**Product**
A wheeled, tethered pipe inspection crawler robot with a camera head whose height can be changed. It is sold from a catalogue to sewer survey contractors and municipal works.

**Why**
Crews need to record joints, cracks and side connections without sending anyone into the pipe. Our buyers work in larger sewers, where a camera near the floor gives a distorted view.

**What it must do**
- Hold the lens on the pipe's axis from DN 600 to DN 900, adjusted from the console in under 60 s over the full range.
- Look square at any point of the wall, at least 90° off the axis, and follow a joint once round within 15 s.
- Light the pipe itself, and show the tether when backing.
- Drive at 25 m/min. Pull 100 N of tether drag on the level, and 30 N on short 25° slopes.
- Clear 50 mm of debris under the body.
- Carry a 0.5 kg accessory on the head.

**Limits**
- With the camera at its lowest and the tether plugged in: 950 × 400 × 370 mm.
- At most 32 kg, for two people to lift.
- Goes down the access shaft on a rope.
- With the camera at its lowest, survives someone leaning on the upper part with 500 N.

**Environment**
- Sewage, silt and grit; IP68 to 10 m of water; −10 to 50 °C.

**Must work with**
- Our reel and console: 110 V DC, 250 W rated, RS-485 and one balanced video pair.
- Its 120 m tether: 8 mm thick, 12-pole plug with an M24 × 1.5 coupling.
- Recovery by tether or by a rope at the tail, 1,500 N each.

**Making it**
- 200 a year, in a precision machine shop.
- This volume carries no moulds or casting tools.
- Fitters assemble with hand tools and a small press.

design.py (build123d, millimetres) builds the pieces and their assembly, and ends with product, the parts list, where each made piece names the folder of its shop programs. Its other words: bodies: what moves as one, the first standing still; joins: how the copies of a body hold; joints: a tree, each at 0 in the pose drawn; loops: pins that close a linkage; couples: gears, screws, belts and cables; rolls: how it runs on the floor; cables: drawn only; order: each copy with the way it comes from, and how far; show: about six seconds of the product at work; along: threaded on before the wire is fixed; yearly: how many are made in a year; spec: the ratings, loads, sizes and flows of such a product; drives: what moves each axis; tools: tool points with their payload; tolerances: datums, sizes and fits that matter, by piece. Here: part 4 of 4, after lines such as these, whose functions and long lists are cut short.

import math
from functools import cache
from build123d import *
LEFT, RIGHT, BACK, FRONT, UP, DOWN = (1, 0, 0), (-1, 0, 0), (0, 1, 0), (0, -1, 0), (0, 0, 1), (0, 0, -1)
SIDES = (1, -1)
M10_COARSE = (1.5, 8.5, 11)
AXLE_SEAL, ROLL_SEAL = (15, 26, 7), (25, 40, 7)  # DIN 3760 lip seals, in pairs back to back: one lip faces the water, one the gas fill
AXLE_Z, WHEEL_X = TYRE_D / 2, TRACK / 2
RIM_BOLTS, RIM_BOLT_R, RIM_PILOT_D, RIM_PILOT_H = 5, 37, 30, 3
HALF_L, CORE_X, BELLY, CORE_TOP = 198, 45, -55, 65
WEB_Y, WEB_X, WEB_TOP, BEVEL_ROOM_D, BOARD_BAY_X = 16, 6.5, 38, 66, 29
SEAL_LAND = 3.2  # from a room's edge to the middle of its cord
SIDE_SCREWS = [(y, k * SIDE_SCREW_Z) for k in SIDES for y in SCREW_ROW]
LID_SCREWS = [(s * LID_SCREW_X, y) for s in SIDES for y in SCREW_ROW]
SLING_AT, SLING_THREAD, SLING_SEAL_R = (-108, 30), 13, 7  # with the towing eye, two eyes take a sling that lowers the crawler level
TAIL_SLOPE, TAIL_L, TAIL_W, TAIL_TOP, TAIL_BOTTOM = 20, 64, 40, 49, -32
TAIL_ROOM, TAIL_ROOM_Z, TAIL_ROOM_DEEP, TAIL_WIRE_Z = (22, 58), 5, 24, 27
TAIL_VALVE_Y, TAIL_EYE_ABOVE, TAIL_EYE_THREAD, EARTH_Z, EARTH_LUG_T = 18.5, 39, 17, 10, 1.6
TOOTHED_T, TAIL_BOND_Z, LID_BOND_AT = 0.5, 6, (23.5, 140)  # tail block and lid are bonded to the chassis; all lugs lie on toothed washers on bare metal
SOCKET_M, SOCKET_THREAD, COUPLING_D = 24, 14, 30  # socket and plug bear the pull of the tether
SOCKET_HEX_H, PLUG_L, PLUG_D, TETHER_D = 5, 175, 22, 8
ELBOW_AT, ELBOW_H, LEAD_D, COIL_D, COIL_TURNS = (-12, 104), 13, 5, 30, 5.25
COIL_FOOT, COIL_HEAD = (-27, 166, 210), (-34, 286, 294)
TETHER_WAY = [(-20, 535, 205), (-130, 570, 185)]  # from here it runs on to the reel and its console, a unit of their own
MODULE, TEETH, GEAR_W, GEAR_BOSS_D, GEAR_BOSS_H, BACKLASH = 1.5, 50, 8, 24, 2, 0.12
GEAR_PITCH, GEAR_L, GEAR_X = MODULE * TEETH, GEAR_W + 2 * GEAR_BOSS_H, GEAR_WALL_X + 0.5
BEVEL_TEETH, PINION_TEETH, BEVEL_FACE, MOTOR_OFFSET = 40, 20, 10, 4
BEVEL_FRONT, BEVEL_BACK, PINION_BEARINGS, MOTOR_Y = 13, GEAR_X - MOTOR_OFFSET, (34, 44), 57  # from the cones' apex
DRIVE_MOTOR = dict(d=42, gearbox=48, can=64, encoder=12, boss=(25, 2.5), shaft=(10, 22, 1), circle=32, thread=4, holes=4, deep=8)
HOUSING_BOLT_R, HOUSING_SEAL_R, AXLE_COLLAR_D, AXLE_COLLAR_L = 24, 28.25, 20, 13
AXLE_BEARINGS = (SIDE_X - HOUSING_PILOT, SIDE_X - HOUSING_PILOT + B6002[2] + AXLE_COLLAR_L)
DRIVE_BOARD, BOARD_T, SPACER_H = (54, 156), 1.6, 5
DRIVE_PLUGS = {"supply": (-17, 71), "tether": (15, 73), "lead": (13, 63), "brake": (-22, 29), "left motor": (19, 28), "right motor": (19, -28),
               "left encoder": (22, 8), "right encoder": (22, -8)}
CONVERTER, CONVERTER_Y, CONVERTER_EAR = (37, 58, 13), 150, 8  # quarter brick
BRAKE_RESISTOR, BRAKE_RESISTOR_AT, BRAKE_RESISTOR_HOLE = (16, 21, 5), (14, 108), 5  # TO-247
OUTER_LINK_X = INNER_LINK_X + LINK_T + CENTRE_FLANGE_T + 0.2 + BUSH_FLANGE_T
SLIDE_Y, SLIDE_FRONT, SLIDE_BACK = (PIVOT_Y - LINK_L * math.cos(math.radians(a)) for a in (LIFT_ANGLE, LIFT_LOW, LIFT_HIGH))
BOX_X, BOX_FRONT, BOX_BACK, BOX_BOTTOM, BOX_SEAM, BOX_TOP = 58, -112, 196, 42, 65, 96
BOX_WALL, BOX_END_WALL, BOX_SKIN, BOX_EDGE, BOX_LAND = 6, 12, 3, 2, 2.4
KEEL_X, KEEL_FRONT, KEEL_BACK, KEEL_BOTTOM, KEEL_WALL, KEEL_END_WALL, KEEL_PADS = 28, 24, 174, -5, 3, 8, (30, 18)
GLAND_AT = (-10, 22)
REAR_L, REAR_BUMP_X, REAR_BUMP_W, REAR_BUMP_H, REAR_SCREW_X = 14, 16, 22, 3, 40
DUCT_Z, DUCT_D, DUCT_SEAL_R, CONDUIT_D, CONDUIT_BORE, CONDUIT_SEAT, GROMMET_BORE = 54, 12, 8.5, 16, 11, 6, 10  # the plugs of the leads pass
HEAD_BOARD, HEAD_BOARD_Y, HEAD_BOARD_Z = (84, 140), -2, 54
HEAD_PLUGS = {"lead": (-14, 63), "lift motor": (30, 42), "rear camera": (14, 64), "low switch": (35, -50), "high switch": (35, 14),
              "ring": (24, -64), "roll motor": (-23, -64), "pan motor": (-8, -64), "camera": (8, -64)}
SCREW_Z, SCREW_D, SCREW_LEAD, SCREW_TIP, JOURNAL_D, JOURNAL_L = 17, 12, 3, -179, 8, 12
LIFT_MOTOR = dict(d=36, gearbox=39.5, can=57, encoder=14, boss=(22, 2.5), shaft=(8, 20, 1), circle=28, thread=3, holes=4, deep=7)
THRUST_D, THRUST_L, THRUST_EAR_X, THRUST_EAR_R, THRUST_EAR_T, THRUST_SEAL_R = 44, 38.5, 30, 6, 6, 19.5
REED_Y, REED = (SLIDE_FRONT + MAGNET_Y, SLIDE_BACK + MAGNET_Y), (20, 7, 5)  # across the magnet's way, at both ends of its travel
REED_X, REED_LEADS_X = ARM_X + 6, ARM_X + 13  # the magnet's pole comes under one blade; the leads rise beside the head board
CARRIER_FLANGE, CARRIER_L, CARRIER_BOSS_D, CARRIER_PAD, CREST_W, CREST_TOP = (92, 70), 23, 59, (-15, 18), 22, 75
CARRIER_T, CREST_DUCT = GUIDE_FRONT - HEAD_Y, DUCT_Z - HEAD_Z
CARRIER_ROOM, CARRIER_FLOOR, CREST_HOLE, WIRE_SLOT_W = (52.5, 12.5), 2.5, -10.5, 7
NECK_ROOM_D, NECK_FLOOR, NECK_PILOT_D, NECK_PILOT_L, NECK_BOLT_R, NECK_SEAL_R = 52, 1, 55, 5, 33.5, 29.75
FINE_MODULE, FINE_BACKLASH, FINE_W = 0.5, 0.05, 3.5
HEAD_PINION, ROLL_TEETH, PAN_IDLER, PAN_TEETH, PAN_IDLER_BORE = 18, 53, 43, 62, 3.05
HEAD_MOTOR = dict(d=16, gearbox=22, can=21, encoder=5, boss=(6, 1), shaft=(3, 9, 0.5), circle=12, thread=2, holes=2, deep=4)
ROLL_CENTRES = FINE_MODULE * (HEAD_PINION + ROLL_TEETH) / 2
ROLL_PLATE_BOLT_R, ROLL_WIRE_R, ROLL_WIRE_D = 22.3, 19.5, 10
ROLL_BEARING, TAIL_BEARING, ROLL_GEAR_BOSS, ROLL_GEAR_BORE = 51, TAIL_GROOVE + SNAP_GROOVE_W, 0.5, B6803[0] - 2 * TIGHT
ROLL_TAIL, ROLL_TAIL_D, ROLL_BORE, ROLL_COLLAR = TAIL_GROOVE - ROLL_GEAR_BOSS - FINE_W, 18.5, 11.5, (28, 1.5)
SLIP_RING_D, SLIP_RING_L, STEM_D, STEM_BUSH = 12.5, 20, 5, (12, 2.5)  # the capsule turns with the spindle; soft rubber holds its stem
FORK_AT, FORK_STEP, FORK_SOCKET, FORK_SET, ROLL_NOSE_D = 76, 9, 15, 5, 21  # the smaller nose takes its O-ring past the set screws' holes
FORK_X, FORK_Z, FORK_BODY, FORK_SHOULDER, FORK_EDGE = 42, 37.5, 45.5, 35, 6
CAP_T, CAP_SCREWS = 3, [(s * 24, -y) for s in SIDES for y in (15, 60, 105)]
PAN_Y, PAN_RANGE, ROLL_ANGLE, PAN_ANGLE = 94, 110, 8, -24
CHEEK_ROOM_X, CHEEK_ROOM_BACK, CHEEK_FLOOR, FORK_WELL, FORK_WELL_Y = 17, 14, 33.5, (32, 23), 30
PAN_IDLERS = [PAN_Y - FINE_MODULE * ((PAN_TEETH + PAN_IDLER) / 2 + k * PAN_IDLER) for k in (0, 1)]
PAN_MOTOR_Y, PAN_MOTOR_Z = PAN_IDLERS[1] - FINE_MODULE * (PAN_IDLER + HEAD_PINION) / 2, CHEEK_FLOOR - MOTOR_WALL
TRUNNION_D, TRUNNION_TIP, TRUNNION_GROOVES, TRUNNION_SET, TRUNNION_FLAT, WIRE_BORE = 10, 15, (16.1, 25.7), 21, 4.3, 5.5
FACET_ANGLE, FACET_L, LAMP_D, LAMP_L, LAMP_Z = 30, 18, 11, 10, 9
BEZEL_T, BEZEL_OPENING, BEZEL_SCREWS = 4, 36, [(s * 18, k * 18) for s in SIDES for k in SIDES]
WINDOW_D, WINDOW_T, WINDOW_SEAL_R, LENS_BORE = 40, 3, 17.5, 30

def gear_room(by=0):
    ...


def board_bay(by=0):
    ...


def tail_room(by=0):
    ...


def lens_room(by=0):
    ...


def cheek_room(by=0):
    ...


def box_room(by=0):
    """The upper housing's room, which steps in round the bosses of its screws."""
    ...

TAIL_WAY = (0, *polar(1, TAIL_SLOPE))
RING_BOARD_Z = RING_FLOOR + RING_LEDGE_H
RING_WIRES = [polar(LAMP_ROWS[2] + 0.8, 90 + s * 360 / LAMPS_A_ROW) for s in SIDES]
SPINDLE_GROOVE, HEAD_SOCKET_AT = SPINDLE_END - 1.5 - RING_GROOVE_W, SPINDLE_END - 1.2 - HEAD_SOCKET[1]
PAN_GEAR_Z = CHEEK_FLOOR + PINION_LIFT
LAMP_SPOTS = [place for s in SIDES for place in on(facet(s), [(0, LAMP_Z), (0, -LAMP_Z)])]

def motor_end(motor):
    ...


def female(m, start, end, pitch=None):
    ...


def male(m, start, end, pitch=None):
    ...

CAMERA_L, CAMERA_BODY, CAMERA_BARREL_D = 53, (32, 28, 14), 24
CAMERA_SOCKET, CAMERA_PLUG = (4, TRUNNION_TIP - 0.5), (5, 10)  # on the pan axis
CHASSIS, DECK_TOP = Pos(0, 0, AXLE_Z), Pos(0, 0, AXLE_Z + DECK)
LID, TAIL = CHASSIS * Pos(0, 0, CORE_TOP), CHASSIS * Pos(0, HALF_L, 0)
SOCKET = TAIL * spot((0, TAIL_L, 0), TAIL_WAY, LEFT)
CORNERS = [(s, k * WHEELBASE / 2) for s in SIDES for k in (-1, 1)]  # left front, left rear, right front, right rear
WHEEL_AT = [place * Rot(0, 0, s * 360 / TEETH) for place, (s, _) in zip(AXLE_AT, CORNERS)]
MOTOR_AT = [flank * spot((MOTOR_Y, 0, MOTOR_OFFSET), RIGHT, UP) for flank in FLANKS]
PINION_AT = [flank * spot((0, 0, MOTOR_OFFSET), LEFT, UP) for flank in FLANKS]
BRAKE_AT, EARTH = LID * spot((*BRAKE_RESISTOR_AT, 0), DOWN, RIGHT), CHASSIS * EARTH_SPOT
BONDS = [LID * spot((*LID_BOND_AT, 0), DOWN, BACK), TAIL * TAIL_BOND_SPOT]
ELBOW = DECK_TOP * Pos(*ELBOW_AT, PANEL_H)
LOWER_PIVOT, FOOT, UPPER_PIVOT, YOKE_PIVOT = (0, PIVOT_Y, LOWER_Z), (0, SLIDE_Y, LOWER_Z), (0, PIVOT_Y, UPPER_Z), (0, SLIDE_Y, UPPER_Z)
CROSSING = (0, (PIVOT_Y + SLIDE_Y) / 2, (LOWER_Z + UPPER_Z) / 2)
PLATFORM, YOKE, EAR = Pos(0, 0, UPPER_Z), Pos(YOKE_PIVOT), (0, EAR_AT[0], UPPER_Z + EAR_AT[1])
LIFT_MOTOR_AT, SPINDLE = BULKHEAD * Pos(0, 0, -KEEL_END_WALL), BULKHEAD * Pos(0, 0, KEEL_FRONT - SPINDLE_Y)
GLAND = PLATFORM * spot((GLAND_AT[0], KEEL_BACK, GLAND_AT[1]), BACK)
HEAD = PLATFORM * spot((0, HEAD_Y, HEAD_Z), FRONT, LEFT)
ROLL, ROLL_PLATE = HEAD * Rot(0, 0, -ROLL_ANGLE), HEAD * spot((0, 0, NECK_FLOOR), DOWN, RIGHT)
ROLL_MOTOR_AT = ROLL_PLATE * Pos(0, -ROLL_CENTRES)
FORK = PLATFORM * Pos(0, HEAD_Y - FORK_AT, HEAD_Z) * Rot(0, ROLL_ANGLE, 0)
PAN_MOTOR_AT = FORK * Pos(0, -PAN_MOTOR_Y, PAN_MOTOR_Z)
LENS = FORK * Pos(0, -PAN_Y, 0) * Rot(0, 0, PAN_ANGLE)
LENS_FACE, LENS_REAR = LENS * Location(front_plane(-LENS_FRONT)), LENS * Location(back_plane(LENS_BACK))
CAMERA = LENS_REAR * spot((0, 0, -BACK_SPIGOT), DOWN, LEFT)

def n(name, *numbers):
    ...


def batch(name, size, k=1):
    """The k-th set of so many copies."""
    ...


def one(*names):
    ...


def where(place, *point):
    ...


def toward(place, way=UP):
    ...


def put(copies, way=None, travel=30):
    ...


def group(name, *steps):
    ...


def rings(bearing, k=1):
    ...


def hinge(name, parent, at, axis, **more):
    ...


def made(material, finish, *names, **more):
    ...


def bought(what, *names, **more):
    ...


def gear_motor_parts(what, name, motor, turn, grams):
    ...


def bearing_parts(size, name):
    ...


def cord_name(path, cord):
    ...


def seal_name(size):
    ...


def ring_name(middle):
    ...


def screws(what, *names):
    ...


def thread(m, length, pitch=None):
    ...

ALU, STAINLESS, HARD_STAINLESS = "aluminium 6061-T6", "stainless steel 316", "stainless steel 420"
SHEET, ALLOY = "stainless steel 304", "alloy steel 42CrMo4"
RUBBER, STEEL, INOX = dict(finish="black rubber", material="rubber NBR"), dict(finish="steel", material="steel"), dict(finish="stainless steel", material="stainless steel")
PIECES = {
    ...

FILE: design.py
    **made(ALU, "black paint", "Inner rim"),
    **made(ALU, "polished aluminium", "Outer rim", inside="black paint"),
    **made(SHEET, "stainless steel", "Front cover", "Magnet arm"),
    **{name: {"folder": "link", "material": SHEET, "finish": "stainless steel"} for name in ("Inner link", "Outer link")},
    **made(HARD_STAINLESS, "stainless steel", "Axle", "Yoke rod", "Lift spindle", "Roll spindle"),
    **made(STAINLESS, "stainless steel", "Lower pivot", "Centre shaft", "Centre sleeve", "Upper shaft", "Pan trunnion", "Wire trunnion"),
    **made(ALLOY, "steel", "Cross shaft", "Drive gear", "Idler gear", "Head pinion"),
    **made("phosphor bronze", "bronze", "Foot"),
    **made("brass C360", "brass", "Roll gear", "Pan idler"),
    **made("acetal (POM)", "black plastic", "Slider", "Pivot bush"),
    **made("PC", "clear", "Ring cover"),
    **made("FR4", "green plastic", "Drive board", "Head board"),
    **made("FR4", "white plastic", "Ring board"),
    **bought("foam-filled tyre 9x3.50-4", "Tyre", finish="black rubber", material="rubber", grams=800),
    **gear_motor_parts("planetary gear motor 42 mm, 24 V, 90 W, 49:1, 88 rpm, 5.8 N m, with encoder", "Drive motor", DRIVE_MOTOR, 45, 780),
    **gear_motor_parts("planetary gear motor 36 mm, 24 V, 25 W, 100:1, 60 rpm, 3 N m, with encoder", "Lift motor", LIFT_MOTOR, 45, 410),
    **gear_motor_parts("planetary gear motor 16 mm, 12 V, 2 W, 576:1, 15 rpm, 0.4 N m, with encoder and slip clutch 0.55 N m", "Head motor", HEAD_MOTOR, 0, 40),
    **bought(f"bevel gear module {MODULE}, {BEVEL_TEETH} teeth, hardened steel, keyed bore", "Bevel wheel", **STEEL),
    **bought(f"bevel gear module {MODULE}, {PINION_TEETH} teeth, hardened steel, hub ground to 17 k5, D bore", "Bevel pinion", **STEEL),
    **bought(f"lead screw Tr{SCREW_D}x{SCREW_LEAD}, stainless, end machined, with bronze flange nut and its two wipers", "Lead screw", **INOX),
    **bought(f"lead screw Tr{SCREW_D}x{SCREW_LEAD}, stainless, end machined, with bronze flange nut and its two wipers", "Lead nut", finish="bronze", material="bronze"),
    **bearing_parts(6002, "Axle bearing"), **bearing_parts(6002, "Thrust bearing"), **bearing_parts(6900, "Cross bearing"),
    **bearing_parts(6903, "Pinion bearing"), **bearing_parts(6805, "Roll bearing"), **bearing_parts(6803, "Rear roll bearing"), **bearing_parts(6800, "Pan bearing"),
    **bought("sintered bronze bush 10 x 14 x 12, bore sized to E7 after pressing", "Idler bush", finish="bronze", material="bronze"),
    **bought("polymer bush 8 x 10 x 5.5 with a flange of 15", "Inner link bush", "Outer link bush", finish="dark grey plastic", material="plastic"),
    **bought("polymer bush 5 x 6 x 7", "Pinion bush", finish="dark grey plastic", material="plastic"),
    **bought("bearing spacer ring 17 x 21 x 3, ground steel", "Pinion spacer", **STEEL), **bought("bearing spacer ring 15 x 20 x 5.5, ground steel", "Axle spacer", **STEEL),
    **bought(seal_name(AXLE_SEAL), "Axle seal", "Lift seal", **RUBBER), **bought(seal_name(ROLL_SEAL), "Roll seal", **RUBBER),
    **bought(cord_name(gear_room(SEAL_LAND), 2), "Side O-ring", **RUBBER), **bought(cord_name(board_bay(SEAL_LAND), 2), "Lid O-ring", **RUBBER),
    **bought(cord_name(tail_room(SEAL_LAND), 2), "Tail O-ring", **RUBBER), **bought(cord_name(box_room(BOX_LAND), 1.5), "Housing O-ring", **RUBBER),
    **bought(cord_name(cheek_room(BOX_LAND), 1.5), "Cheek O-ring", **RUBBER), **bought(cord_name(lens_room(BOX_LAND), 1.5), "Back cover O-ring", **RUBBER),
    **bought(ring_name(HOUSING_SEAL_R), "Axle housing O-ring"), **bought(ring_name(THRUST_SEAL_R), "Thrust O-ring"), **bought(ring_name(DUCT_SEAL_R), "Duct O-ring"),
    **bought(ring_name(NECK_SEAL_R), "Neck O-ring"), **bought(ring_name(WINDOW_SEAL_R), "Window O-ring"), **bought(ring_name(CONDUIT_D / 2 - 0.5), "Conduit O-ring"),
    **bought(ring_name(ROLL_NOSE_D / 2 - 0.5), "Spindle O-ring"), **bought(ring_name(TRUNNION_D / 2 - 0.5), "Trunnion O-ring"), **bought("ORING 7.5x1", "Trunnion tip O-ring"),
    **bought(ring_name(SLING_SEAL_R), "Sling eye O-ring"),
    **bought("parallel key 5 x 5 x 25 to DIN 6885, form A", "Cross shaft key", **STEEL), **bought("parallel key 5 x 5 x 12 to DIN 6885, form B", "Axle gear key", **STEEL),
    **bought("parallel key 5 x 5 x 20 to DIN 6885, form A, stainless", "Hub key", **INOX),
    **bought("shaft circlip DIN 471 15 x 1, groove 14.3 x 1.1", "Axle circlip", finish="blackened steel", material="spring steel", flexible=True),
    **bought("shaft circlip DIN 471 8 x 0.8, groove 7.6 x 0.9, stainless", "Inner link circlip", "Outer link circlip", **INOX, flexible=True),
    **bought("lugless shaft circlip, snap ring SW 17 x 1.2, groove 16.4 x 1.3", "Roll circlip", finish="blackened steel", material="spring steel", flexible=True),
    **bought("shim ring DIN 988 10 x 16 x 0.5", "Cross shaft shim", **STEEL),
    **bought("hardened dowel pin 10 m6 x 22, steel, ISO 8734", "Idler pin", **STEEL), **bought("hardened dowel pin 3 m6 x 8, steel, ISO 8734", "Pan idler pin", **STEEL),
    **bought("hardened dowel pin 2.5 m6 x 6, steel, ISO 8734", "Stop pin", **STEEL), **bought("ISO2338 4x10", "Motor bracket pin"),
    **screws("ISO2338 3x10", "Rest pin"), **bought("ISO2338 4x14", "Lead screw pin", "Guide plate pin", "Carrier pin", finish="stainless steel", material="stainless steel A4"),
    **screws("ISO7089 M8", "Wheel washer"), **screws("ISO7089 M3", "Brake resistor washer"),
    **bought("large washer ISO7093 M5, 15 x 1, stainless", "Upper shaft washer", "Centre washer", "Ear washer", **INOX),
    **bought("large washer ISO7093 M8, 24 x 2, brass", "Thrust washer", finish="brass", material="brass"),
    **bought("bare ring terminal 2.5 mm2, M4", "Earth lug", finish="tin", material="copper, tinned", grams=1.2),
    **bought("bare ring terminal 1.5 mm2, M3", "Bonding lug", finish="tin", material="copper, tinned", grams=1.2),
    **bought("toothed lock washer DIN 6798 A M4, stainless", "Toothed washer", **INOX), **bought("toothed lock washer DIN 6798 A M3, stainless", "Bonding washer", **INOX),
    **bought("rubber grommet, sleeve type, for a 12 mm hole, bore 10, 12 long", "Grommet", **RUBBER),
    **bought("soft rubber washer 5 x 12 x 2.5, 30 Shore A", "Slip ring bush", **RUBBER),
    **bought("aluminium spacer 3.2 x 6 x 5", "Board spacer", finish="aluminium", material="aluminium"),
    **screws("ISO10642 M4x16", "Side screw", "Motor bracket screw", "Axle housing screw"), **screws("ISO10642 M4x12", "Drive motor screw", "Lid screw"),
    **screws("ISO10642 M3x12", "Lift motor screw"), **screws("ISO10642 M2.5x8", "Cheek screw", "Bezel screw", "Back cover screw"),
    **screws("ISO10642 M2x12", "Head motor screw"), **screws("ISO7380 M5x20", "Centre screw, thread lock"),
    **screws("ISO7380 M4x8", "Front cover screw"), **screws("ISO7380 M4x10", "Front bracket screw"), **screws("ISO7380 M5x10", "Upper shaft screw, thread lock"),
    **screws("ISO4762 M8x20", "Wheel screw"), **screws("ISO4762 M5x16", "Rim screw", "Tail screw"), **screws("ISO4762 M5x14", "Ear screw"), **screws("ISO4762 M4x10", "Earth screw"),
    **screws("ISO4762 M4x25", "Housing screw", "Front block screw"), **screws("ISO4762 M4x20", "Rest screw"), **screws("ISO4762 M4x16", "Rear block screw", "Motor flange screw"),
    **screws("ISO4762 M4x14", "Guide plate screw", "Carrier screw"), **screws("ISO4762 M4x12", "Lead nut screw", "Thrust housing screw"),
    **screws("ISO4762 M3x16", "Ring screw", "Neck screw", "Roll plate screw"), **screws("ISO4762 M3x12", "Converter screw", "Drive board screw"),
    **screws("ISO4762 M3x10", "Brake resistor screw"), **screws("ISO4762 M3x8", "Magnet arm screw", "Head board screw"), **screws("ISO4762 M3x6", "Bonding screw"),
    **screws("ISO4762 M2.5x6", "Camera screw"),
    **screws("ISO4026 M4x10", "Fork set screw", "Trunnion set screw"), **screws("ISO4026 M5x6", "Lift set screw"),
    **bought("eye bolt DIN580 M10, 230 kg, stainless A2", "Towing eye", **INOX, threads=thread(10, TAIL_EYE_THREAD, M10_COARSE[0])),
    **bought("eye bolt DIN580 M8, 140 kg, stainless A2", "Sling eye", **INOX, threads=thread(8, SLING_THREAD)),
    **bought("gas fill valve M10 x 1 with seal and cap, stainless", "Fill valve", **INOX, grams=35, threads=thread(10, 7)),
    **bought("button-head sealing screw M4 x 6 with seal under its head, stainless", "Purge screw", **INOX, threads=thread(4, 6)),
    **bought("short screw plug M12 x 1.5 with seal, stainless", "Screw plug", **INOX, threads=thread(12, 7)),
    **bought("underwater bulkhead socket M24, 12 poles, keyed, 250 V 5 A, IP68, stainless", "Tether socket", **INOX, grams=90,
             threads=thread(SOCKET_M, SOCKET_THREAD) + [male(SOCKET_M, (0, 0, SOCKET_HEX_H), (0, 0, SOCKET_HEX_H + SOCKET_THREAD))]),
    **bought("underwater tether plug, 12 poles, keyed, 250 V 5 A, IP68, with strain relief 200 kgf", "Tether plug", **INOX, grams=270,
             threads=[female(SOCKET_M, (0, 0, 0), (0, 0, SOCKET_THREAD + 2))]),
    **bought("angled cable gland M12, 90 degrees, IP68, nickel-plated brass", "Elbow gland", finish="nickel", material="brass", grams=40, threads=thread(12, 8)),
    **bought("GLAND M12", "Cable gland"), **bought("MAGNET 6x8", "Magnet"),
    **bought("reed switch 20 x 7 x 5, normally open, 0.5 A, with leads", "Reed switch", finish="black plastic", material="plastic", grams=2),
    **bought("DC-DC converter, quarter brick, 110 V in, 24 V 300 W out, isolated, fused", "Converter", finish="black plastic", material="aluminium", grams=70),
    **bought("thick-film power resistor TO-247, 15 ohm 100 W", "Brake resistor", finish="black plastic", material="plastic", grams=4),
    **bought("capsule slip ring 12.5 mm, 12 ways, 2 A", "Slip ring stator", finish="black plastic", material="plastic", grams=3),
    **bought("capsule slip ring 12.5 mm, 12 ways, 2 A", "Slip ring rotor", finish="black plastic", material="plastic", grams=6),
    **bought("circular socket insert 14 mm, 12 poles, 2 A, keyed, vented", "Head socket", finish="black plastic", material="plastic", grams=4),
    **bought("circular plug insert 10 mm, 12 poles, 2 A, keyed, vented", "Head plug", finish="black plastic", material="plastic", grams=3),
    **bought("push-in circular plug 5 mm, 8 poles, 1 A, keyed", "Camera plug", finish="black plastic", material="plastic", grams=1),
    **bought("zoom block camera 10x with level sensor, serial control and 8-pole socket, 12 V 3 W", "Camera", finish="black plastic", material="plastic", grams=65),
    **bought("rear view camera M16 x 1 with a ring of 6 white LEDs, 12 V 3 W, IP68", "Rear camera", finish="black plastic", material="aluminium", grams=14, threads=thread(16, 7)),
    **bought("LED lamp 11 x 10, white, 12 V 1 W, sealed", "Head lamp", finish="chrome", material="aluminium", grams=2),
    **bought("window 40 x 3, toughened glass", "Window", finish="clear", material="glass"),
}

SIDE_NAMES = ("left", "right")
CORNER_NAMES = [f"{side} {end}" for side in SIDE_NAMES for end in ("front", "rear")]
BODIES = {"chassis": one("Chassis")}
JOINTS, COUPLES, JOINS = [], [], []
for k, (corner, (s, y)) in enumerate(zip(CORNER_NAMES, CORNERS), 1):
    BODIES[f"{corner} wheel"] = [*(f"{name}-{k}" for name in ("Axle", "Drive gear", "Axle gear key", "Axle spacer", "Axle circlip", "Hub key", "Hub", "Inner rim", "Outer rim", "Tyre", "Wheel washer", "Wheel screw")),
                                 *batch("Rim screw", RIM_BOLTS, k), *batch("Axle bearing inner ring", 2, k)]
    BODIES[f"{corner} idler"] = n("Idler gear", k) + n("Idler bush", k)
    JOINTS += [hinge(f"{corner} wheel", "chassis", (s * AXLE_BEARINGS[1], y, AXLE_Z), LEFT), hinge(f"{corner} idler", "chassis", (s * (GEAR_X + GEAR_L / 2), y / 2, AXLE_Z), LEFT)]
    JOINS += [[f"Idler bush-{k}", f"Idler gear-{k}", "press"], [f"Idler pin-{k}", "Chassis-1", "press"],
              *[[ring, f"Axle-{k}", "press"] for ring in batch("Axle bearing inner ring", 2, k)],
              *[[part, f"Axle housing-{k}", "press"] for part in batch("Axle seal", 2, k)]]
for k, (side, s) in enumerate(zip(SIDE_NAMES, SIDES), 1):
    front, rear, middle = 2 * k - 1, 2 * k, 4 + k
    BODIES[f"{side} cross shaft"] = [f"Cross shaft-{k}", f"Bevel wheel-{k}", f"Cross shaft shim-{k}", f"Drive gear-{middle}", f"Cross shaft key-{k}", *batch("Cross bearing inner ring", 2, k)]
    BODIES[f"{side} motor"] = [f"Drive motor shaft-{k}", f"Bevel pinion-{k}", f"Pinion spacer-{k}", *batch("Pinion bearing inner ring", 2, k)]
    BODIES[f"{side} foot"] = [f"Foot-{k}", f"Outer link circlip-{k}"]
    JOINTS += [hinge(f"{side} cross shaft", "chassis", (s * GEAR_X, 0, AXLE_Z), LEFT), hinge(f"{side} motor", "chassis", where(MOTOR_AT[k - 1]), BACK),
               {**hinge(f"{side} foot", "chassis", (s * CORE_X, *FOOT[1:]), BACK), "type": "slide"}]
    COUPLES += [{"follows": f"{side} front idler", "drive": f"{side} front wheel", "ratio": -1, "between": [f"Idler gear-{front}", f"Drive gear-{front}"]},
                {"follows": f"{side} cross shaft", "drive": f"{side} front idler", "ratio": -1, "between": [f"Drive gear-{middle}", f"Idler gear-{front}"]},
                {"follows": f"{side} motor", "drive": f"{side} cross shaft", "ratio": -BEVEL_TEETH / PINION_TEETH, "between": [f"Bevel pinion-{k}", f"Bevel wheel-{k}"]},
                {"follows": f"{side} rear idler", "drive": f"{side} cross shaft", "ratio": -1, "between": [f"Idler gear-{rear}", f"Drive gear-{middle}"]},
                {"follows": f"{side} rear wheel", "drive": f"{side} rear idler", "ratio": -1, "between": [f"Drive gear-{rear}", f"Idler gear-{rear}"]}]
    JOINS += [[f"Lower pivot-{k}", f"Side plate {side}-1", "press"], [f"Pivot bush-{k}", f"Guide plate-{k}", "press"],
              *[[f"{link} bush-{j}", f"{link}-{k}", "press"] for link in ("Inner link", "Outer link") for j in (k, k + 2)],
              *[[f"Cross bearing inner ring-{j}", f"Cross shaft-{k}", "press"] for j in (front, rear)],
              *[[f"Pinion bearing inner ring-{j}", f"Bevel pinion-{k}", "press"] for j in (front, rear)],
              *[[f"Motor bracket pin-{j}", f"Motor bracket-{k}", "press"] for j in (front, rear)],
              *[[f"{pin} pin-{j}", part, "press"] for pin, base in (("Guide plate", "Upper housing-1"), ("Carrier", "Carrier-1")) for j in (k, k + 2) for part in (base, f"Guide plate-{k}")],
              [f"Lift seal-{k}", "Thrust housing-1", "press"], [f"Roll seal-{k}", "Neck-1", "press"], [f"Pan bearing outer ring-{k}", "Fork-1", "press"],
              [f"Pan idler pin-{k}", "Fork-1", "press"], [f"Reed switch-{k}", "Upper housing-1", "glue"], [f"Grommet-{k}", "Upper housing-1", "press"]]
# Glues: epoxy all over the magnet, elastic polyurethane under the ring cover, epoxy round the slip ring's capsule and the head's socket and plug,
# sealing epoxy round the head lamps. The ring housing's wire hole is potted, so that the gas fill doesn't bear on the cover's bond.
JOINS += [["Rest pin-1", "Lid-1", "press"], ["Magnet-1", "Magnet arm-1", "glue"], ["Lead screw pin-1", "Lift spindle-1", "press"],
          ["Thrust bearing inner ring-1", "Lift spindle-1", "press"], ["Thrust bearing outer ring-1", "Thrust housing-1", "press"],
          ["Ring board-1", "Ring housing-1", "glue"], ["Ring cover-1", "Ring housing-1", "glue"], ["Roll gear-1", "Roll spindle-1", "press"],
          *[[f"{bearing} inner ring-1", "Roll spindle-1", "press"] for bearing in ("Roll bearing", "Rear roll bearing")],
          ["Pinion bush-1", "Roll plate-1", "press"], ["Pinion bush-2", "Fork-1", "press"], ["Slip ring bush-1", "Slip ring stator-1", "press"], ["Slip ring bush-1", "Carrier-1", "press"],
          ["Head socket-1", "Roll spindle-1", "glue"], ["Head plug-1", "Fork-1", "glue"], ["Camera plug-1", "Camera-1", "press"],
          ["Slip ring rotor-1", "Roll spindle-1", "glue"], ["Stop pin-1", "Fork-1", "press"], *[[copy, "Lens block-1", "glue"] for copy in batch("Head lamp", 4)]]
BODIES |= {
    "inner links": [*batch("Inner link", 2), *batch("Inner link bush", 4), "Centre shaft-1", *batch("Centre sleeve", 2), *batch("Centre washer", 2), *batch("Centre screw, thread lock", 2)],
    "outer links": [*batch("Outer link", 2), *batch("Outer link bush", 4), "Upper shaft-1", *batch("Upper shaft washer", 2), *batch("Upper shaft screw, thread lock", 2)],
    "platform": [*one("Upper housing", "Housing lid", "Housing O-ring", "Front block", "Rear block", "Rear camera", "Cable gland", "Head board", "Lift motor", "Thrust housing",
                      "Thrust bearing outer ring", "Thrust washer", "Thrust O-ring", "Conduit", "Carrier", "Screw plug", "Ring housing", "Ring board", "Ring cover", "Neck", "Neck O-ring",
                      "Roll bearing outer ring", "Rear roll bearing outer ring", "Roll plate", "Slip ring stator", "Slip ring bush", "Head motor", "Pinion bush"), "Fill valve-2",
                 *(copy for name, count in (("Guide plate", 2), ("Pivot bush", 2), ("Guide plate screw", 8), ("Carrier screw", 4), ("Housing screw", 8), ("Front block screw", 2),
                                            ("Rear block screw", 2), ("Duct O-ring", 3), ("Head board screw", 4), ("Reed switch", 2), ("Lift motor screw", 4), ("Thrust housing screw", 2),
                                            ("Conduit O-ring", 2), ("Ring screw", 4), ("Neck screw", 4), ("Lift seal", 2), ("Roll seal", 2), ("Roll plate screw", 4), ("Guide plate pin", 4),
                                            ("Carrier pin", 4), ("Head motor screw", 2), ("Ear washer", 2), ("Ear screw", 2), ("Grommet", 2)) for copy in batch(name, count))],
    "lift": [*one("Yoke", "Yoke rod", "Lead nut", "Magnet arm", "Magnet"), *batch("Slider", 2), *batch("Lead nut screw", 2), *batch("Magnet arm screw", 2), *n("Inner link circlip", 3, 4)],
    "lift screw": one("Lead screw", "Lead screw pin", "Lift spindle", "Lift set screw", "Lift motor shaft", "Thrust bearing inner ring"),
    "roll motor": one("Head motor shaft", "Head pinion"),
    "head roll": [*one("Roll spindle", "Roll circlip", "Roll gear", "Spindle O-ring", "Slip ring rotor", "Roll bearing inner ring", "Rear roll bearing inner ring", "Head socket", "Head plug", "Fork", "Stop pin"),
                  "Head motor-2", "Pinion bush-2", *batch("Head motor screw", 2, 2), *batch("Cheek screw", 2 * len(CAP_SCREWS)),
                  *(copy for name in ("Fork set screw", "Cheek cover", "Cheek O-ring", "Pan idler pin", "Pan bearing outer ring") for copy in batch(name, 2))],
    "pan motor": ["Head motor shaft-2", "Head pinion-2"],
    "first pan idler": ["Pan idler-1"],
    "second pan idler": ["Pan idler-2"],
    "head pan": [*one("Lens block", "Pan trunnion", "Wire trunnion", "Window", "Window O-ring", "Bezel", "Back cover", "Back cover O-ring", "Camera", "Camera plug"),
                 *(copy for name in ("Bezel screw", "Head lamp", "Back cover screw") for copy in batch(name, 4)),
                 *(copy for name in ("Pan bearing inner ring", "Trunnion O-ring", "Trunnion tip O-ring", "Trunnion set screw", "Camera screw") for copy in batch(name, 2))],
}
PAN_AXIS, LIFT_RANGE = toward(FORK), [SLIDE_FRONT - SLIDE_Y, SLIDE_BACK - SLIDE_Y]
JOINTS += [
    hinge("inner links", "chassis", LOWER_PIVOT, LEFT), hinge("outer links", "inner links", CROSSING, LEFT), hinge("platform", "outer links", UPPER_PIVOT, LEFT),
    {**hinge("lift", "platform", YOKE_PIVOT, BACK, range=LIFT_RANGE), "type": "slide"}, hinge("lift screw", "platform", where(SPINDLE), FRONT),
    hinge("head roll", "platform", where(HEAD, 0, 0, ROLL_BEARING), BACK), hinge("roll motor", "platform", where(ROLL_MOTOR_AT), BACK),
    hinge("head pan", "head roll", where(LENS), PAN_AXIS, range=[-PAN_RANGE - PAN_ANGLE, PAN_RANGE - PAN_ANGLE]), hinge("pan motor", "head roll", where(PAN_MOTOR_AT), PAN_AXIS),
    *[hinge(f"{which} pan idler", "head roll", where(FORK, 0, -y, PAN_GEAR_Z + FINE_W / 2), PAN_AXIS) for which, y in zip(("first", "second"), PAN_IDLERS)],
]
COUPLES += [
    {"follows": "lift screw", "drive": "lift", "ratio": 360 / SCREW_LEAD, "between": ["Lead screw-1", "Lead nut-1"], "unit": True},
    {"follows": "roll motor", "drive": "head roll", "ratio": -ROLL_TEETH / HEAD_PINION, "between": ["Head pinion-1", "Roll gear-1"]},
    {"follows": "first pan idler", "drive": "head pan", "ratio": -PAN_TEETH / PAN_IDLER, "between": ["Pan idler-1", "Pan trunnion-1"]},
    {"follows": "second pan idler", "drive": "first pan idler", "ratio": -1, "between": ["Pan idler-2", "Pan idler-1"]},
    {"follows": "pan motor", "drive": "second pan idler", "ratio": -PAN_IDLER / HEAD_PINION, "between": ["Head pinion-2", "Pan idler-2"]},
]


def axle_steps(k, out, inward):
    """An axle in its bearings and sealed housing."""
    return [group(f"axle {k}", put(f"Axle-{k}"), put(rings("Axle bearing", 2 * k - 1), inward, 35), put(rings("Axle bearing", 2 * k), out, 80)),
            group(f"axle unit {k}", put(f"Axle housing-{k}"), put(f"@axle {k}", inward, 100), put(f"Axle seal-{2 * k - 1}", out, 65), put(f"Axle seal-{2 * k}", out, 60))]


def side_steps(k, side, out, inward):
    """One side's motor, gears and axles."""
    ends, shaft_end, pinion_end = (2 * k - 1, 2 * k), toward(MOTOR_AT[k - 1]), toward(PINION_AT[k - 1])
    return [
        group(f"{side} gear motor", put(f"Motor flange-{k}"), put([f"Drive motor-{k}", f"Drive motor shaft-{k}"], pinion_end), put(batch("Drive motor screw", 4, k), shaft_end)),
        group(f"{side} drive", put(f"Motor bracket-{k}"), put(batch("Motor bracket pin", 2, k), out, 10), put(rings("Pinion bearing", ends[0]), pinion_end), put(f"Bevel pinion-{k}", shaft_end),
              put(f"Pinion spacer-{k}", pinion_end), put(rings("Pinion bearing", ends[1]), pinion_end), put(f"@{side} gear motor", pinion_end), put(batch("Motor flange screw", 4, k), pinion_end)),
        {"put": [f"@{side} drive"], "path": [[4.5 * inward[0], 0, 0], [0, 0, 120]]}, put(batch("Motor bracket screw", 2, k), out), put(n("Idler pin", *ends), out),
        group(f"{side} shaft", put(f"Cross shaft-{k}"), put(rings("Cross bearing", ends[0]), inward, 10), put(f"Cross shaft key-{k}", pinion_end, 10),
              put(f"Bevel wheel-{k}", out, 45), put(f"Drive gear-{4 + k}", out), put(f"Cross shaft shim-{k}", out, 10), put(rings("Cross bearing", ends[1]), out, 10)),
        put(f"@{side} shaft", out, 55),
        *[step for j in ends for step in (group(f"idler {j}", put(f"Idler gear-{j}"), put(f"Idler bush-{j}", out, 15)), put(f"@idler {j}", out))],
        put(f"Side O-ring-{k}", out), *[step for j in ends for step in axle_steps(j, out, inward)],
        group(f"{side} side", put(f"Side plate {side}-1"), put(f"Lower pivot-{k}", inward), put(n("Axle housing O-ring", *ends), out),
              *[step for j in ends for step in (put(f"@axle unit {j}", out), put(batch("Axle housing screw", 4, j), inward), put(f"Axle spacer-{j}", inward),
                                                put(f"Axle gear key-{j}", toward(WHEEL_AT[j - 1], LEFT), 10), put(f"Drive gear-{j}", inward), put(f"Axle circlip-{j}", inward, 6))],
              put(f"Foot-{k}", inward), put(f"Sling eye O-ring-{k}", out), put(f"Sling eye-{k}", out)),
        put(f"@{side} side", out), put(batch("Side screw", len(SIDE_SCREWS), k), out),
    ]


def wheel_steps(k, out):
    return [group(f"wheel {k}", put(f"Hub-{k}"), put(f"Inner rim-{k}", out, 50), put(f"Tyre-{k}", out, 90), put(f"Outer rim-{k}", out, 50), put(batch("Rim screw", RIM_BOLTS, k), out, 60)),
            put(f"Hub key-{k}", toward(WHEEL_AT[k - 1], LEFT), 10), put(f"@wheel {k}", out, 80), put(f"Wheel washer-{k}", out, 35), put(f"Wheel screw-{k}", out, 50)]


def link_steps(link, k, out, inward):
    return [group(f"{link} {k}", put(f"{link}-{k}"), put(n(f"{link} bush", k, k + 2), inward, 10)), put(f"@{link} {k}", out)]


def pivot_steps(k, out, inward):
    """All that goes onto one side's pivots after its inner link."""
    return [put(n("Inner link circlip", k, k + 2), out, 6), put(f"Centre sleeve-{k}", out), *link_steps("Outer link", k, out, inward), put(f"Outer link circlip-{k}", out, 6),
            *[put(f"{name}-{k}", out) for name in ("Centre washer", "Centre screw, thread lock", "Upper shaft washer", "Upper shaft screw, thread lock")]]


def bond_steps(k, way):
    return [put(f"Bonding {name}-{k}", way) for name in ("washer", "lug", "screw")]


ABOVE, BELOW, AHEAD, BEHIND = toward(FORK), toward(FORK, DOWN), toward(LENS_FACE), toward(LENS_REAR)
# All set screws, and the screws of wheels, motors and lift, go in with medium thread lock; all other stainless screws with anti-seize paste.
# The pin holes of guide plates, upper housing and carrier are reamed together.
# Once pressed in, each idler's bush is sized to 10 E7 with a mandrel, so that it runs free on its m6 pin.
# Last, chassis and upper housing are each filled with dry nitrogen to 1.1 bar over the air; the head shares the upper housing's fill.
ORDER = [
    put("Chassis-1"), *side_steps(1, "left", LEFT, RIGHT), *side_steps(2, "right", RIGHT, LEFT),
    put(batch("Board spacer", 4), UP), put("Drive board-1", UP), put(batch("Drive board screw", 4), UP),
    group("tail", put("Tail block-1"), put("Towing eye-1", TAIL_WAY), put("Tether socket-1", TAIL_WAY), put("Fill valve-1", LEFT), *bond_steps(2, FRONT), put("Tail O-ring-1", FRONT)),
    put("Toothed washer-1", BACK), put("Earth lug-1", BACK), put("Earth lug-2", BACK), put("Earth screw-1", BACK), put("@tail", BACK), put(batch("Tail screw", 4), BACK),
    group("lid", put("Lid-1"), put("Rest pin-1", UP), put("Elbow gland-1", UP), put("Purge screw-1", UP), put("Converter-1", DOWN), put(batch("Converter screw", 4), DOWN),
          *[put(f"Brake resistor{name}-1", DOWN) for name in ("", " washer", " screw")], *bond_steps(1, DOWN)),
    put("Lid O-ring-1", UP), put("@lid", UP), put(batch("Lid screw", len(LID_SCREWS) - 1), UP), put("Rest block-1", UP), put("Rest screw-1", UP),
    put("Front cover-1", FRONT), put(batch("Front cover screw", 2), FRONT), put("Front bracket-1", FRONT), put(batch("Front bracket screw", 3), FRONT),
    group("spindle", put("Lift spindle-1"), put(rings("Thrust bearing"), FRONT, 35)),
    group("thrust unit", put("Thrust housing-1"), put("Lift seal-1", BACK, 45), put("Lift seal-2", BACK, 35), put("Thrust O-ring-1", BACK)),
    group("yoke", put("Yoke-1"), put(one("Lead screw", "Lead nut"), FRONT, 130), put(batch("Lead nut screw", 2), FRONT), put("Magnet arm-1", UP), put(batch("Magnet arm screw", 2), UP), put("Magnet-1", UP)),
    *[group(f"guide {k}", put(f"Guide plate-{k}"), put(f"Pivot bush-{k}", out, 15)) for k, out in ((1, LEFT), (2, RIGHT))],
    group("front block", put("Front block-1"), put("Fill valve-2", UP), put("Duct O-ring-1", BACK)),
    group("rear block", put("Rear block-1"), put("Rear camera-1", BACK), put("Duct O-ring-2", FRONT)),
    group("roll shaft", put("Roll spindle-1"), put(rings("Roll bearing"), BACK, 75)),
    group("roll drive", put("Roll plate-1"), put("Pinion bush-1", BACK, 10), put(one("Head motor", "Head motor shaft"), FRONT), put(batch("Head motor screw", 2), BACK)),
    group("neck", put("Neck-1"), put("@roll shaft", FRONT, 95), put("@roll drive", BACK, 65), put(batch("Roll plate screw", 4), BACK), put(rings("Rear roll bearing"), BACK, 15),
          put("Roll circlip-1", BACK, 10), put("Head pinion-1", BACK, 15), put("Roll gear-1", BACK, 10), put(one("Slip ring stator", "Slip ring rotor"), BACK), put("Slip ring bush-1", BACK, 10),
          put("Head socket-1", FRONT), put("Roll seal-1", FRONT, 40), put("Roll seal-2", FRONT), put("Spindle O-ring-1", FRONT, 10)),
    group("ring light", put("Ring housing-1"), put("Ring board-1", FRONT), put("Ring cover-1", FRONT)),
    group("carrier", put("Carrier-1"), put("Neck O-ring-1", FRONT), put("Duct O-ring-3", FRONT), put("@neck", FRONT), put(batch("Neck screw", 4), BACK),
          put("@ring light", FRONT, 100), put(batch("Ring screw", 4), BACK), put("Screw plug-1", UP)),
    group("conduit", put("Conduit-1"), put("Conduit O-ring-1", BACK, 10), put("Conduit O-ring-2", FRONT, 10)),
    # The leads of ring, neck and rear camera come in with their plugs on, and the lid closes over them last
    group("upper housing", put("Upper housing-1"), {"put": one("Lift motor", "Lift motor shaft"), "path": [[0, 22, 0], [0, 0, 80]]}, put(batch("Lift motor screw", 4), FRONT),
          put("Thrust washer-1", FRONT), put("@spindle", FRONT), put("Lift set screw-1", LEFT), put("@thrust unit", FRONT, 55), put(batch("Thrust housing screw", 2), FRONT),
          put("@yoke", FRONT), put("Lead screw pin-1", LEFT), put("Cable gland-1", BACK), put("Grommet-1", BACK, 15), put("Grommet-2", FRONT, 15),
          put(batch("Reed switch", 2), UP), put("Head board-1", UP), put(batch("Head board screw", 4), UP), put("@front block", FRONT), put(batch("Front block screw", 2), FRONT),
          put("@rear block", BACK), put(batch("Rear block screw", 2), BACK), put("@guide 1", DOWN, 70), put("@guide 2", DOWN, 70),
          *[step for k, out in ((1, LEFT), (2, RIGHT)) for step in (put(n("Guide plate pin", k, k + 2), out), put(n("Guide plate screw", *range(k, 9, 2)), out),
                                                                    put(f"Ear washer-{k}", out), put(f"Ear screw-{k}", out), put(f"Slider-{k}", out))],
          put("@conduit", FRONT), put("@carrier", FRONT), *[put(n(f"Carrier {name}", k, k + 2), out) for name in ("pin", "screw") for k, out in ((1, LEFT), (2, RIGHT))],
          put("Housing O-ring-1", UP), put("Housing lid-1", UP, 40), put(batch("Housing screw", 8), DOWN), put("Yoke rod-1", LEFT, 130), put("Upper shaft-1", LEFT, 135)),
    *link_steps("Inner link", 1, LEFT, RIGHT), put("Centre shaft-1", RIGHT), put("@upper housing", RIGHT), *link_steps("Inner link", 2, RIGHT, LEFT),
    *pivot_steps(1, LEFT, RIGHT), *pivot_steps(2, RIGHT, LEFT),
    group("camera", put("Back cover-1"), put("Camera-1", AHEAD), put(batch("Camera screw", 2), AHEAD)),
    group("lens block", put("Lens block-1"), *[put(f"Head lamp-{k}", toward(LENS * place)) for k, place in enumerate(LAMP_SPOTS, 1)], put("Window O-ring-1", AHEAD), put("Window-1", AHEAD),
          put("Bezel-1", AHEAD), put(batch("Bezel screw", 4), AHEAD), put("Back cover O-ring-1", BEHIND), put("@camera", BEHIND, 65), put(batch("Back cover screw", 4), BEHIND)),
    group("pan trunnion", put("Pan trunnion-1"), put("Trunnion O-ring-1", BELOW, 15), put("Trunnion tip O-ring-1", BELOW, 10)),
    group("wire trunnion", put("Wire trunnion-1"), put("Trunnion O-ring-2", ABOVE, 15), put("Trunnion tip O-ring-2", ABOVE, 10)),
    group("head", put("Fork-1"), put(rings("Pan bearing", 1), ABOVE), put(rings("Pan bearing", 2), BELOW), put(batch("Pan idler pin", 2), ABOVE), put("Pinion bush-2", ABOVE), put("Head plug-1", BACK),
          put(["Head motor-2", "Head motor shaft-2"], BELOW, 80), put(batch("Head motor screw", 2, 2), ABOVE), put("Head pinion-2", ABOVE), put("Stop pin-1", ABOVE), put("@lens block", FRONT, 110),
          put("@pan trunnion", ABOVE), put("@wire trunnion", BELOW), put(batch("Trunnion set screw", 2), toward(LENS, RIGHT), 50), put("Camera plug-1", BELOW),
          put("Pan idler-1", ABOVE), put("Pan idler-2", ABOVE),
          *[step for k, way in ((1, ABOVE), (2, BELOW)) for step in (put(f"Cheek O-ring-{k}", way), put(f"Cheek cover-{k}", way), put(batch("Cheek screw", len(CAP_SCREWS), k), way))]),
    put("@head", FRONT), put("Fork set screw-1", toward(FORK, LEFT), 40), put("Fork set screw-2", toward(FORK, RIGHT), 40),
    *[step for k, (s, _) in enumerate(CORNERS, 1) for step in wheel_steps(k, (s, 0, 0))], put("Tether plug-1", TAIL_WAY),
]


def cable(d, finish, *runs):
    """A cable along straight runs, bent to a little over three diameters; each run is a body, a place and points in that place."""
    corners = [(body, Vector(where(place, *point))) for body, place, *points in runs for point in points]
    legs = [(b - a).normalized() for (_, a), (_, b) in zip(corners, corners[1:])]
    through = [(*corners[0], legs[0])]
    for (body, corner), before, after in zip(corners[1:], legs, legs[1:]):
        reach = 3.2 * d * math.tan(math.radians(before.get_angle(after)) / 2)
        through += [(body, corner - before * reach, before), (body, corner + after * reach, after)] if reach > 0.2 else [(body, corner, after)]
    through.append((*corners[-1], legs[-1]))
    return {"d": d, "finish": finish, "through": [[body, [round(v, 2) for v in point], [round(v, 4) for v in way]] for body, point, way in through]}


def twin(d, *runs, finishes=("red plastic", "black plastic"), ends=1.8):
    """Two leads side by side; they part to reach their terminals."""
    points = [(body, place, point) for body, place, *points in runs for point in points]
    apart = [ends, *[d / 2 + 0.1] * (len(points) - 2), ends]
    return [cable(d, finish, *[(body, place, (x + s * by, y, z)) for (body, place, (x, y, z)), by in zip(points, apart)]) for s, finish in zip(SIDES, finishes)]


def coiled_lead():
    """From the elbow on the lid to the gland of the upper housing."""
    rise = Vector(COIL_HEAD) - Vector(COIL_FOOT)
    coil = Plane(COIL_FOOT, x_dir=rise.cross(Vector(LEFT)), z_dir=rise) * Edge.make_helix(rise.length / COIL_TURNS, rise.length, COIL_D / 2)
    steps = [k / (4 * COIL_TURNS) for k in range(round(4 * COIL_TURNS) + 1)]
    through = [["chassis", where(ELBOW, 0, y, ELBOW_H), BACK] for y in (21, 32)]
    through += [["chassis" if t < 0.5 else "platform", [round(v, 2) for v in coil @ t], [round(v, 4) for v in coil % t]] for t in steps]
    return {"d": LEAD_D, "finish": "blue plastic", "through": through + [["platform", where(GLAND, 0, 0, z), FRONT] for z in (50, 22, -8)]}


def drive_plug(name):
    return *DRIVE_PLUGS[name], WEB_TOP + SPACER_H + BOARD_T + PLUG_H


def head_plug(name):
    return HEAD_PLUGS[name][0], HEAD_BOARD_Y + HEAD_PLUGS[name][1], HEAD_BOARD_Z + BOARD_T + PLUG_H

def from_socket(x, bend=TAIL_ROOM_DEEP / 2, end=TAIL_WIRE_Z):
    """Along the socket's axis into the tail's room, then up."""
    return ("chassis", SOCKET, (x, 0, -12)), ("chassis", TAIL, (x, bend, (bend - TAIL_L) * math.tan(math.radians(TAIL_SLOPE))), (x, bend, end))


def motor_cables(side, s):
    end, top = MOTOR_Y + motor_end(DRIVE_MOTOR) - 6, 0.45 * DRIVE_MOTOR["d"]
    return [cable(d, finish, ("chassis", CHASSIS, *[(s * x, s * y, z) for x, y, z in way], drive_plug(f"{side} {what}")))
            for d, finish, what, way in ((4, "black plastic", "motor", [(MOTOR_OFFSET, end, top), (MOTOR_OFFSET + 6, end, top + 15), (19, 110, 36), (19, 80, 57), (19, 50, 57)]),
                                         (2.5, "grey plastic", "encoder", [(MOTOR_OFFSET + 5, end - 3, top - 0.7), (MOTOR_OFFSET + 11, end - 3, top + 10), (23, 110, 32), (24, 80, 55), (24, 30, 55)]))]


def to_carrier(plug, rise, side=0):
    x, y, z = head_plug(plug)
    return "platform", PLATFORM, (x + 1.8 * side, y, z), (0.7 * side, BOX_FRONT + 25, DUCT_Z + rise + 2), (0.7 * side, BOX_FRONT + 14, DUCT_Z + rise)


def down_the_crest(plug, rise, side, *way):
    """From the head board into the carrier and on; side sets two leads apart."""
    return to_carrier(plug, rise, side), ("platform", HEAD, *[(x + 0.8 * side, y, z) for x, y, z in ((0, CREST_DUCT + rise, CREST_HOLE + rise), *way)])


def to_earth_lug(*way):
    """A bonding lead ends in the upper lug on the chassis's earth screw."""
    return "chassis", TAIL, *way, (0, LUG_Y, TAIL_WIRE_Z + 3.5), (0, LUG_Y, EARTH_Z + 9)


PLUG_H, REED_TOP, WELL_WAY, LUG_WIRE = 5, BOX_BOTTOM + BOX_SKIN + REED[2], FORK_WELL[1] / 2 - FORK_WELL_Y, TOOTHED_T + 2.1
LUG_Y, SLOT_Z = LUG_WIRE + EARTH_LUG_T, CARRIER_FLOOR - CARRIER_L + 1
BUNDLES = ("black plastic", "grey plastic")
# Rails: the console sends 110 V DC, at most 2.27 A, isolated and fused, down the tether, with an earth core that ends on the chassis's own screw; its latching
#   stop button cuts that supply, and with it all drives, and a watchdog on each board stops its motors 0.5 s after commands cease. The converter
#   makes 24 V, limits it to 12.5 A and is cooled by the lid. It feeds the drive board through two pairs of 10 A contacts and a 15 A fuse; there a
#   4 A fuse guards the coiled lead (0.5 mm2 cores, 10 A contacts). Each board makes its own 3.3 V, 1 A; the head board also makes 12 V, 2 A.
# Drive board: a DRV8245 (35 V, 32 A peak) and an encoder input for each wheel motor (4.5 A rated, 9 A peak), each on a lead of its own; the controller
#   holds the two together to 6 A from the rail, to keep the console within 250 W. Above 26.6 V a chopper turns braking energy into heat in the resistor
#   on the lid (1.8 A, 47 W); at rest shorted windings brake. The inclinometer and the chassis's pressure sensor sit on the board. On a slope of more
#   than 20 degrees the controller drives only with the lift down, and brakes with 0.5 m/s2 at most. RS-485 and the video pair pass through.
# Head board: a DRV8871 and an encoder input each for the lift motor (24 V, held to 0.85 A), the roll motor and the pan motor (12 V, 0.4 and 0.3 A peak);
#   two reed switch inputs; dimmers for the ring (24 V, 0.4 A), the head lamps (12 V, 0.35 A) and the rear lamps (12 V, 0.17 A); 12 V, a video switch
#   and a balanced line driver for both cameras; the head's pressure sensor. Ring, roll and slip ring leads run through the conduit. Of the slip
#   ring's twelve ways five serve the pan motor and its encoder; the others are 12 V, ground, lamps, video, its return and the camera's serial pair.
# Zeros: the lift's from a reed switch at each end, the pan's from its stop, the roll's from the camera's level sensor, read over the serial pair.
CABLES = [
    cable(TETHER_D, "yellow plastic", ("chassis", SOCKET, (0, 0, SOCKET_HEX_H + PLUG_L - 19), (0, 0, SOCKET_HEX_H + PLUG_L + 45)), ("chassis", Pos(), *TETHER_WAY)),
    cable(3, "red plastic", *from_socket(-2.8), ("chassis", CHASSIS, (-6, CONVERTER_Y + 15, TAIL_WIRE_Z), (-6, CONVERTER_Y + 15, CORE_TOP - CONVERTER[2]))),
    cable(3, "grey plastic", *from_socket(2.8), ("chassis", CHASSIS, (2.8, 175, TAIL_WIRE_Z), (-2, 125, 34), (12, 90, 52), drive_plug("tether"))),
    cable(2.4, "#9acd32 plastic", *from_socket(0, LUG_WIRE, EARTH_Z - 9)),  # earth
    cable(1.6, "#9acd32 plastic", ("chassis", BONDS[0], (9, 0, LUG_WIRE), (22, 0, LUG_WIRE)), to_earth_lug((8, -22, 42), (0, -17, TAIL_WIRE_Z + 3.5))),
    cable(1.6, "#9acd32 plastic", ("chassis", BONDS[1], (9, 0, LUG_WIRE), (TAIL_WIRE_Z + 3.5 - TAIL_BOND_Z, 0, LUG_WIRE)), to_earth_lug()),
    *twin(1.6, ("chassis", BRAKE_AT, (0, BRAKE_RESISTOR_HOLE - BRAKE_RESISTOR[1], 3), (0, -30, 3)), ("chassis", CHASSIS, (-20, 44, 62), drive_plug("brake"))),
    cable(4, "red plastic", ("chassis", CHASSIS, (-10, CONVERTER_Y - 10, CORE_TOP - CONVERTER[2]), (-10, CONVERTER_Y - 10, 38), (-17, 110, 38), (-15, 88, 52), drive_plug("supply"))),
    *[lead for side, s in zip(SIDE_NAMES, SIDES) for lead in motor_cables(side, s)],
    cable(4, "blue plastic", ("chassis", CHASSIS, drive_plug("lead"), (*ELBOW_AT, 52), (*ELBOW_AT, CORE_TOP + 6))),
    coiled_lead(),
    cable(4, "blue plastic", ("platform", GLAND, (0, 0, -8), (0, 0, -23)), ("platform", PLATFORM, (GLAND_AT[0], KEEL_BACK - 23, 70), head_plug("lead"))),
    cable(3.5, "black plastic", ("platform", LIFT_MOTOR_AT, (8, 0, -motor_end(LIFT_MOTOR)), (8, 0, -motor_end(LIFT_MOTOR) - 14)), ("platform", PLATFORM, (16, 152, 72), head_plug("lift motor"))),
    cable(2.5, "black plastic", ("platform", PLATFORM, (0, BOX_BACK + REAR_L - 7, DUCT_Z), (0, 170, DUCT_Z), (4, 100, 66), head_plug("rear camera"))),
    *twin(1.2, ("platform", PLATFORM, (REED_LEADS_X, REED_Y[0], REED_TOP), (REED_LEADS_X, REED_Y[0], 64), head_plug("low switch"))),
    *twin(1.2, ("platform", PLATFORM, (REED_LEADS_X, REED_Y[1], REED_TOP), (REED_LEADS_X, REED_Y[1], 64), head_plug("high switch"))),
    *[cable(1.2, finish, to_carrier("ring", 2.6, s), ("platform", HEAD, (0.7 * s, CREST_DUCT + 2.6, -9), (1.2 * s, CREST_DUCT + 0.5, RING_BOARD_Z - 0.9), (*pad, RING_BOARD_Z - 0.6)))
      for s, pad, finish in zip((-1, 1), RING_WIRES, ("red plastic", "black plastic"))],
    *[cable(1.4, finish, *down_the_crest("roll motor", -0.8, s, (0, ROLL_WIRE_R, CREST_HOLE - 0.8), (0, ROLL_WIRE_R, 15), (12.5, 2, 32), (11.5, -8, 41), (5.5, 3.5 - ROLL_CENTRES, 46)))
      for s, finish in zip(SIDES, BUNDLES)],
    *[cable(1.4, finish, *down_the_crest(plug, -2.6, s, (0, 26, CREST_HOLE - 3.5), (0, 12, SLOT_Z), (0, 0, SLOT_Z), (0, 0, SLOT_Z + 5)))
      for s, plug, finish in zip(SIDES, ("camera", "pan motor"), BUNDLES)],
    *twin(1.6, ("head roll", ROLL, (0, 0, ROLL_TAIL + SLIP_RING_L), (0, 0, ROLL_BEARING), (0, 0, HEAD_SOCKET_AT)), finishes=BUNDLES),
    *twin(1.4, ("head roll", FORK, (2, WELL_WAY, 0), (2.5, WELL_WAY - 2.7, -1), (9, WELL_WAY - 4, -8), (11, WELL_WAY - 5.5, -30), (0, -PAN_MOTOR_Y, -30),
                (0, -PAN_MOTOR_Y, PAN_MOTOR_Z - motor_end(HEAD_MOTOR))), finishes=BUNDLES, ends=1),
    *twin(1.4, ("head roll", FORK, (-2, WELL_WAY, 0), (-2.5, WELL_WAY - 2.7, -1), (-8, WELL_WAY - 4, -8), (-8, WELL_WAY - 4, 1.2 - FORK_Z), (0, -60, 1.2 - FORK_Z), (0, -PAN_Y - 0.5, 1.2 - FORK_Z)),
          ("head pan", LENS, (0, -0.5, -CAMERA_SOCKET[1] - CAMERA_PLUG[1])), finishes=BUNDLES, ends=1),
    *[wire for place in LAMP_SPOTS for wire in twin(1, ("head pan", LENS * place, (0, 0, -LAMP_L), (0, 0, -25)),
                                                    ("head pan", CAMERA, (math.copysign(14, place.position.X), -place.position.Z, CAMERA_BODY[2])), ends=1.4)],
]

product = {
    "name": "Pipe inspection crawler robot",
    "yearly": 200,
    "pieces": PIECES,
    "bodies": BODIES,
    "joins": JOINS,
    "joints": JOINTS,
    # The yoke rod and each foot turn in bushes of the links, and close the scissors
    "loops": [{"between": ["lift", "inner links"], "at": YOKE_PIVOT, "axis": LEFT},
              *[{"between": [f"{side} foot", "outer links"], "at": (s * OUTER_LINK_X, *FOOT[1:]), "axis": LEFT} for side, s in zip(SIDE_NAMES, SIDES)]],
    "couples": COUPLES,
    "rolls": {"along": FRONT, "wheels": [[f"{corner} wheel", f"Tyre-{k}"] for k, corner in enumerate(CORNER_NAMES, 1)]},
    # Each wheel motor turns both wheels of its side through the cross shaft; it is listed at the front one
    "drives": [*[{"joint": f"{side} front wheel", "by": [f"Drive motor-{k}", f"Drive motor shaft-{k}"], "rated": 10, "peak": 20, "speed": 264} for k, side in enumerate(SIDE_NAMES, 1)],
               {"joint": "lift", "by": one("Lift motor", "Lift motor shaft"), "rated": 1200, "peak": 1500, "speed": 3},
               {"joint": "head roll", "by": one("Head motor", "Head motor shaft"), "rated": 1, "peak": 1.5, "speed": 30},
               {"joint": "head pan", "by": ["Head motor-2", "Head motor shaft-2"], "rated": 0.5, "peak": 1, "speed": 26}],
    "tools": [{"on": "Bezel-1", "at": where(LENS_FACE, 0, 0, BEZEL_T), "payload_kg": 0.5}],
    "cables": CABLES,
    "order": ORDER,
    "show": [{"light": True, "seconds": 0.5}, {"move": {"roll": 300, "lift": LIFT_RANGE[0]}, "seconds": 1.5}, {"move": {"lift": LIFT_RANGE[1]}, "seconds": 1.5},
             {"move": {"head pan": 100}, "seconds": 1}, {"move": {"head roll": 360}, "seconds": 1.5}, {"move": {"head pan": 0, "lift": 0}, "seconds": 1}],
    "tolerances": {"together": [["Guide plate", "Upper housing"], ["Guide plate", "Carrier"]]},
    "spec": {"grams": 25000, "volts": 110, "watts": 250, "ip": 68, "depth_m": 10, "use": "vehicle, outdoor, wet", "celsius": [-10, 50],
             "loads": [{"on": "Tether plug-1", "newtons": 1500, "way": BACK, "at": where(SOCKET, 0, 0, SOCKET_HEX_H + PLUG_L)}, {"on": "Towing eye-1", "newtons": 1500, "way": TAIL_WAY},
                       *[{"on": eye, "newtons": 280, "way": UP} for eye in batch("Sling eye", 2)]]},
}
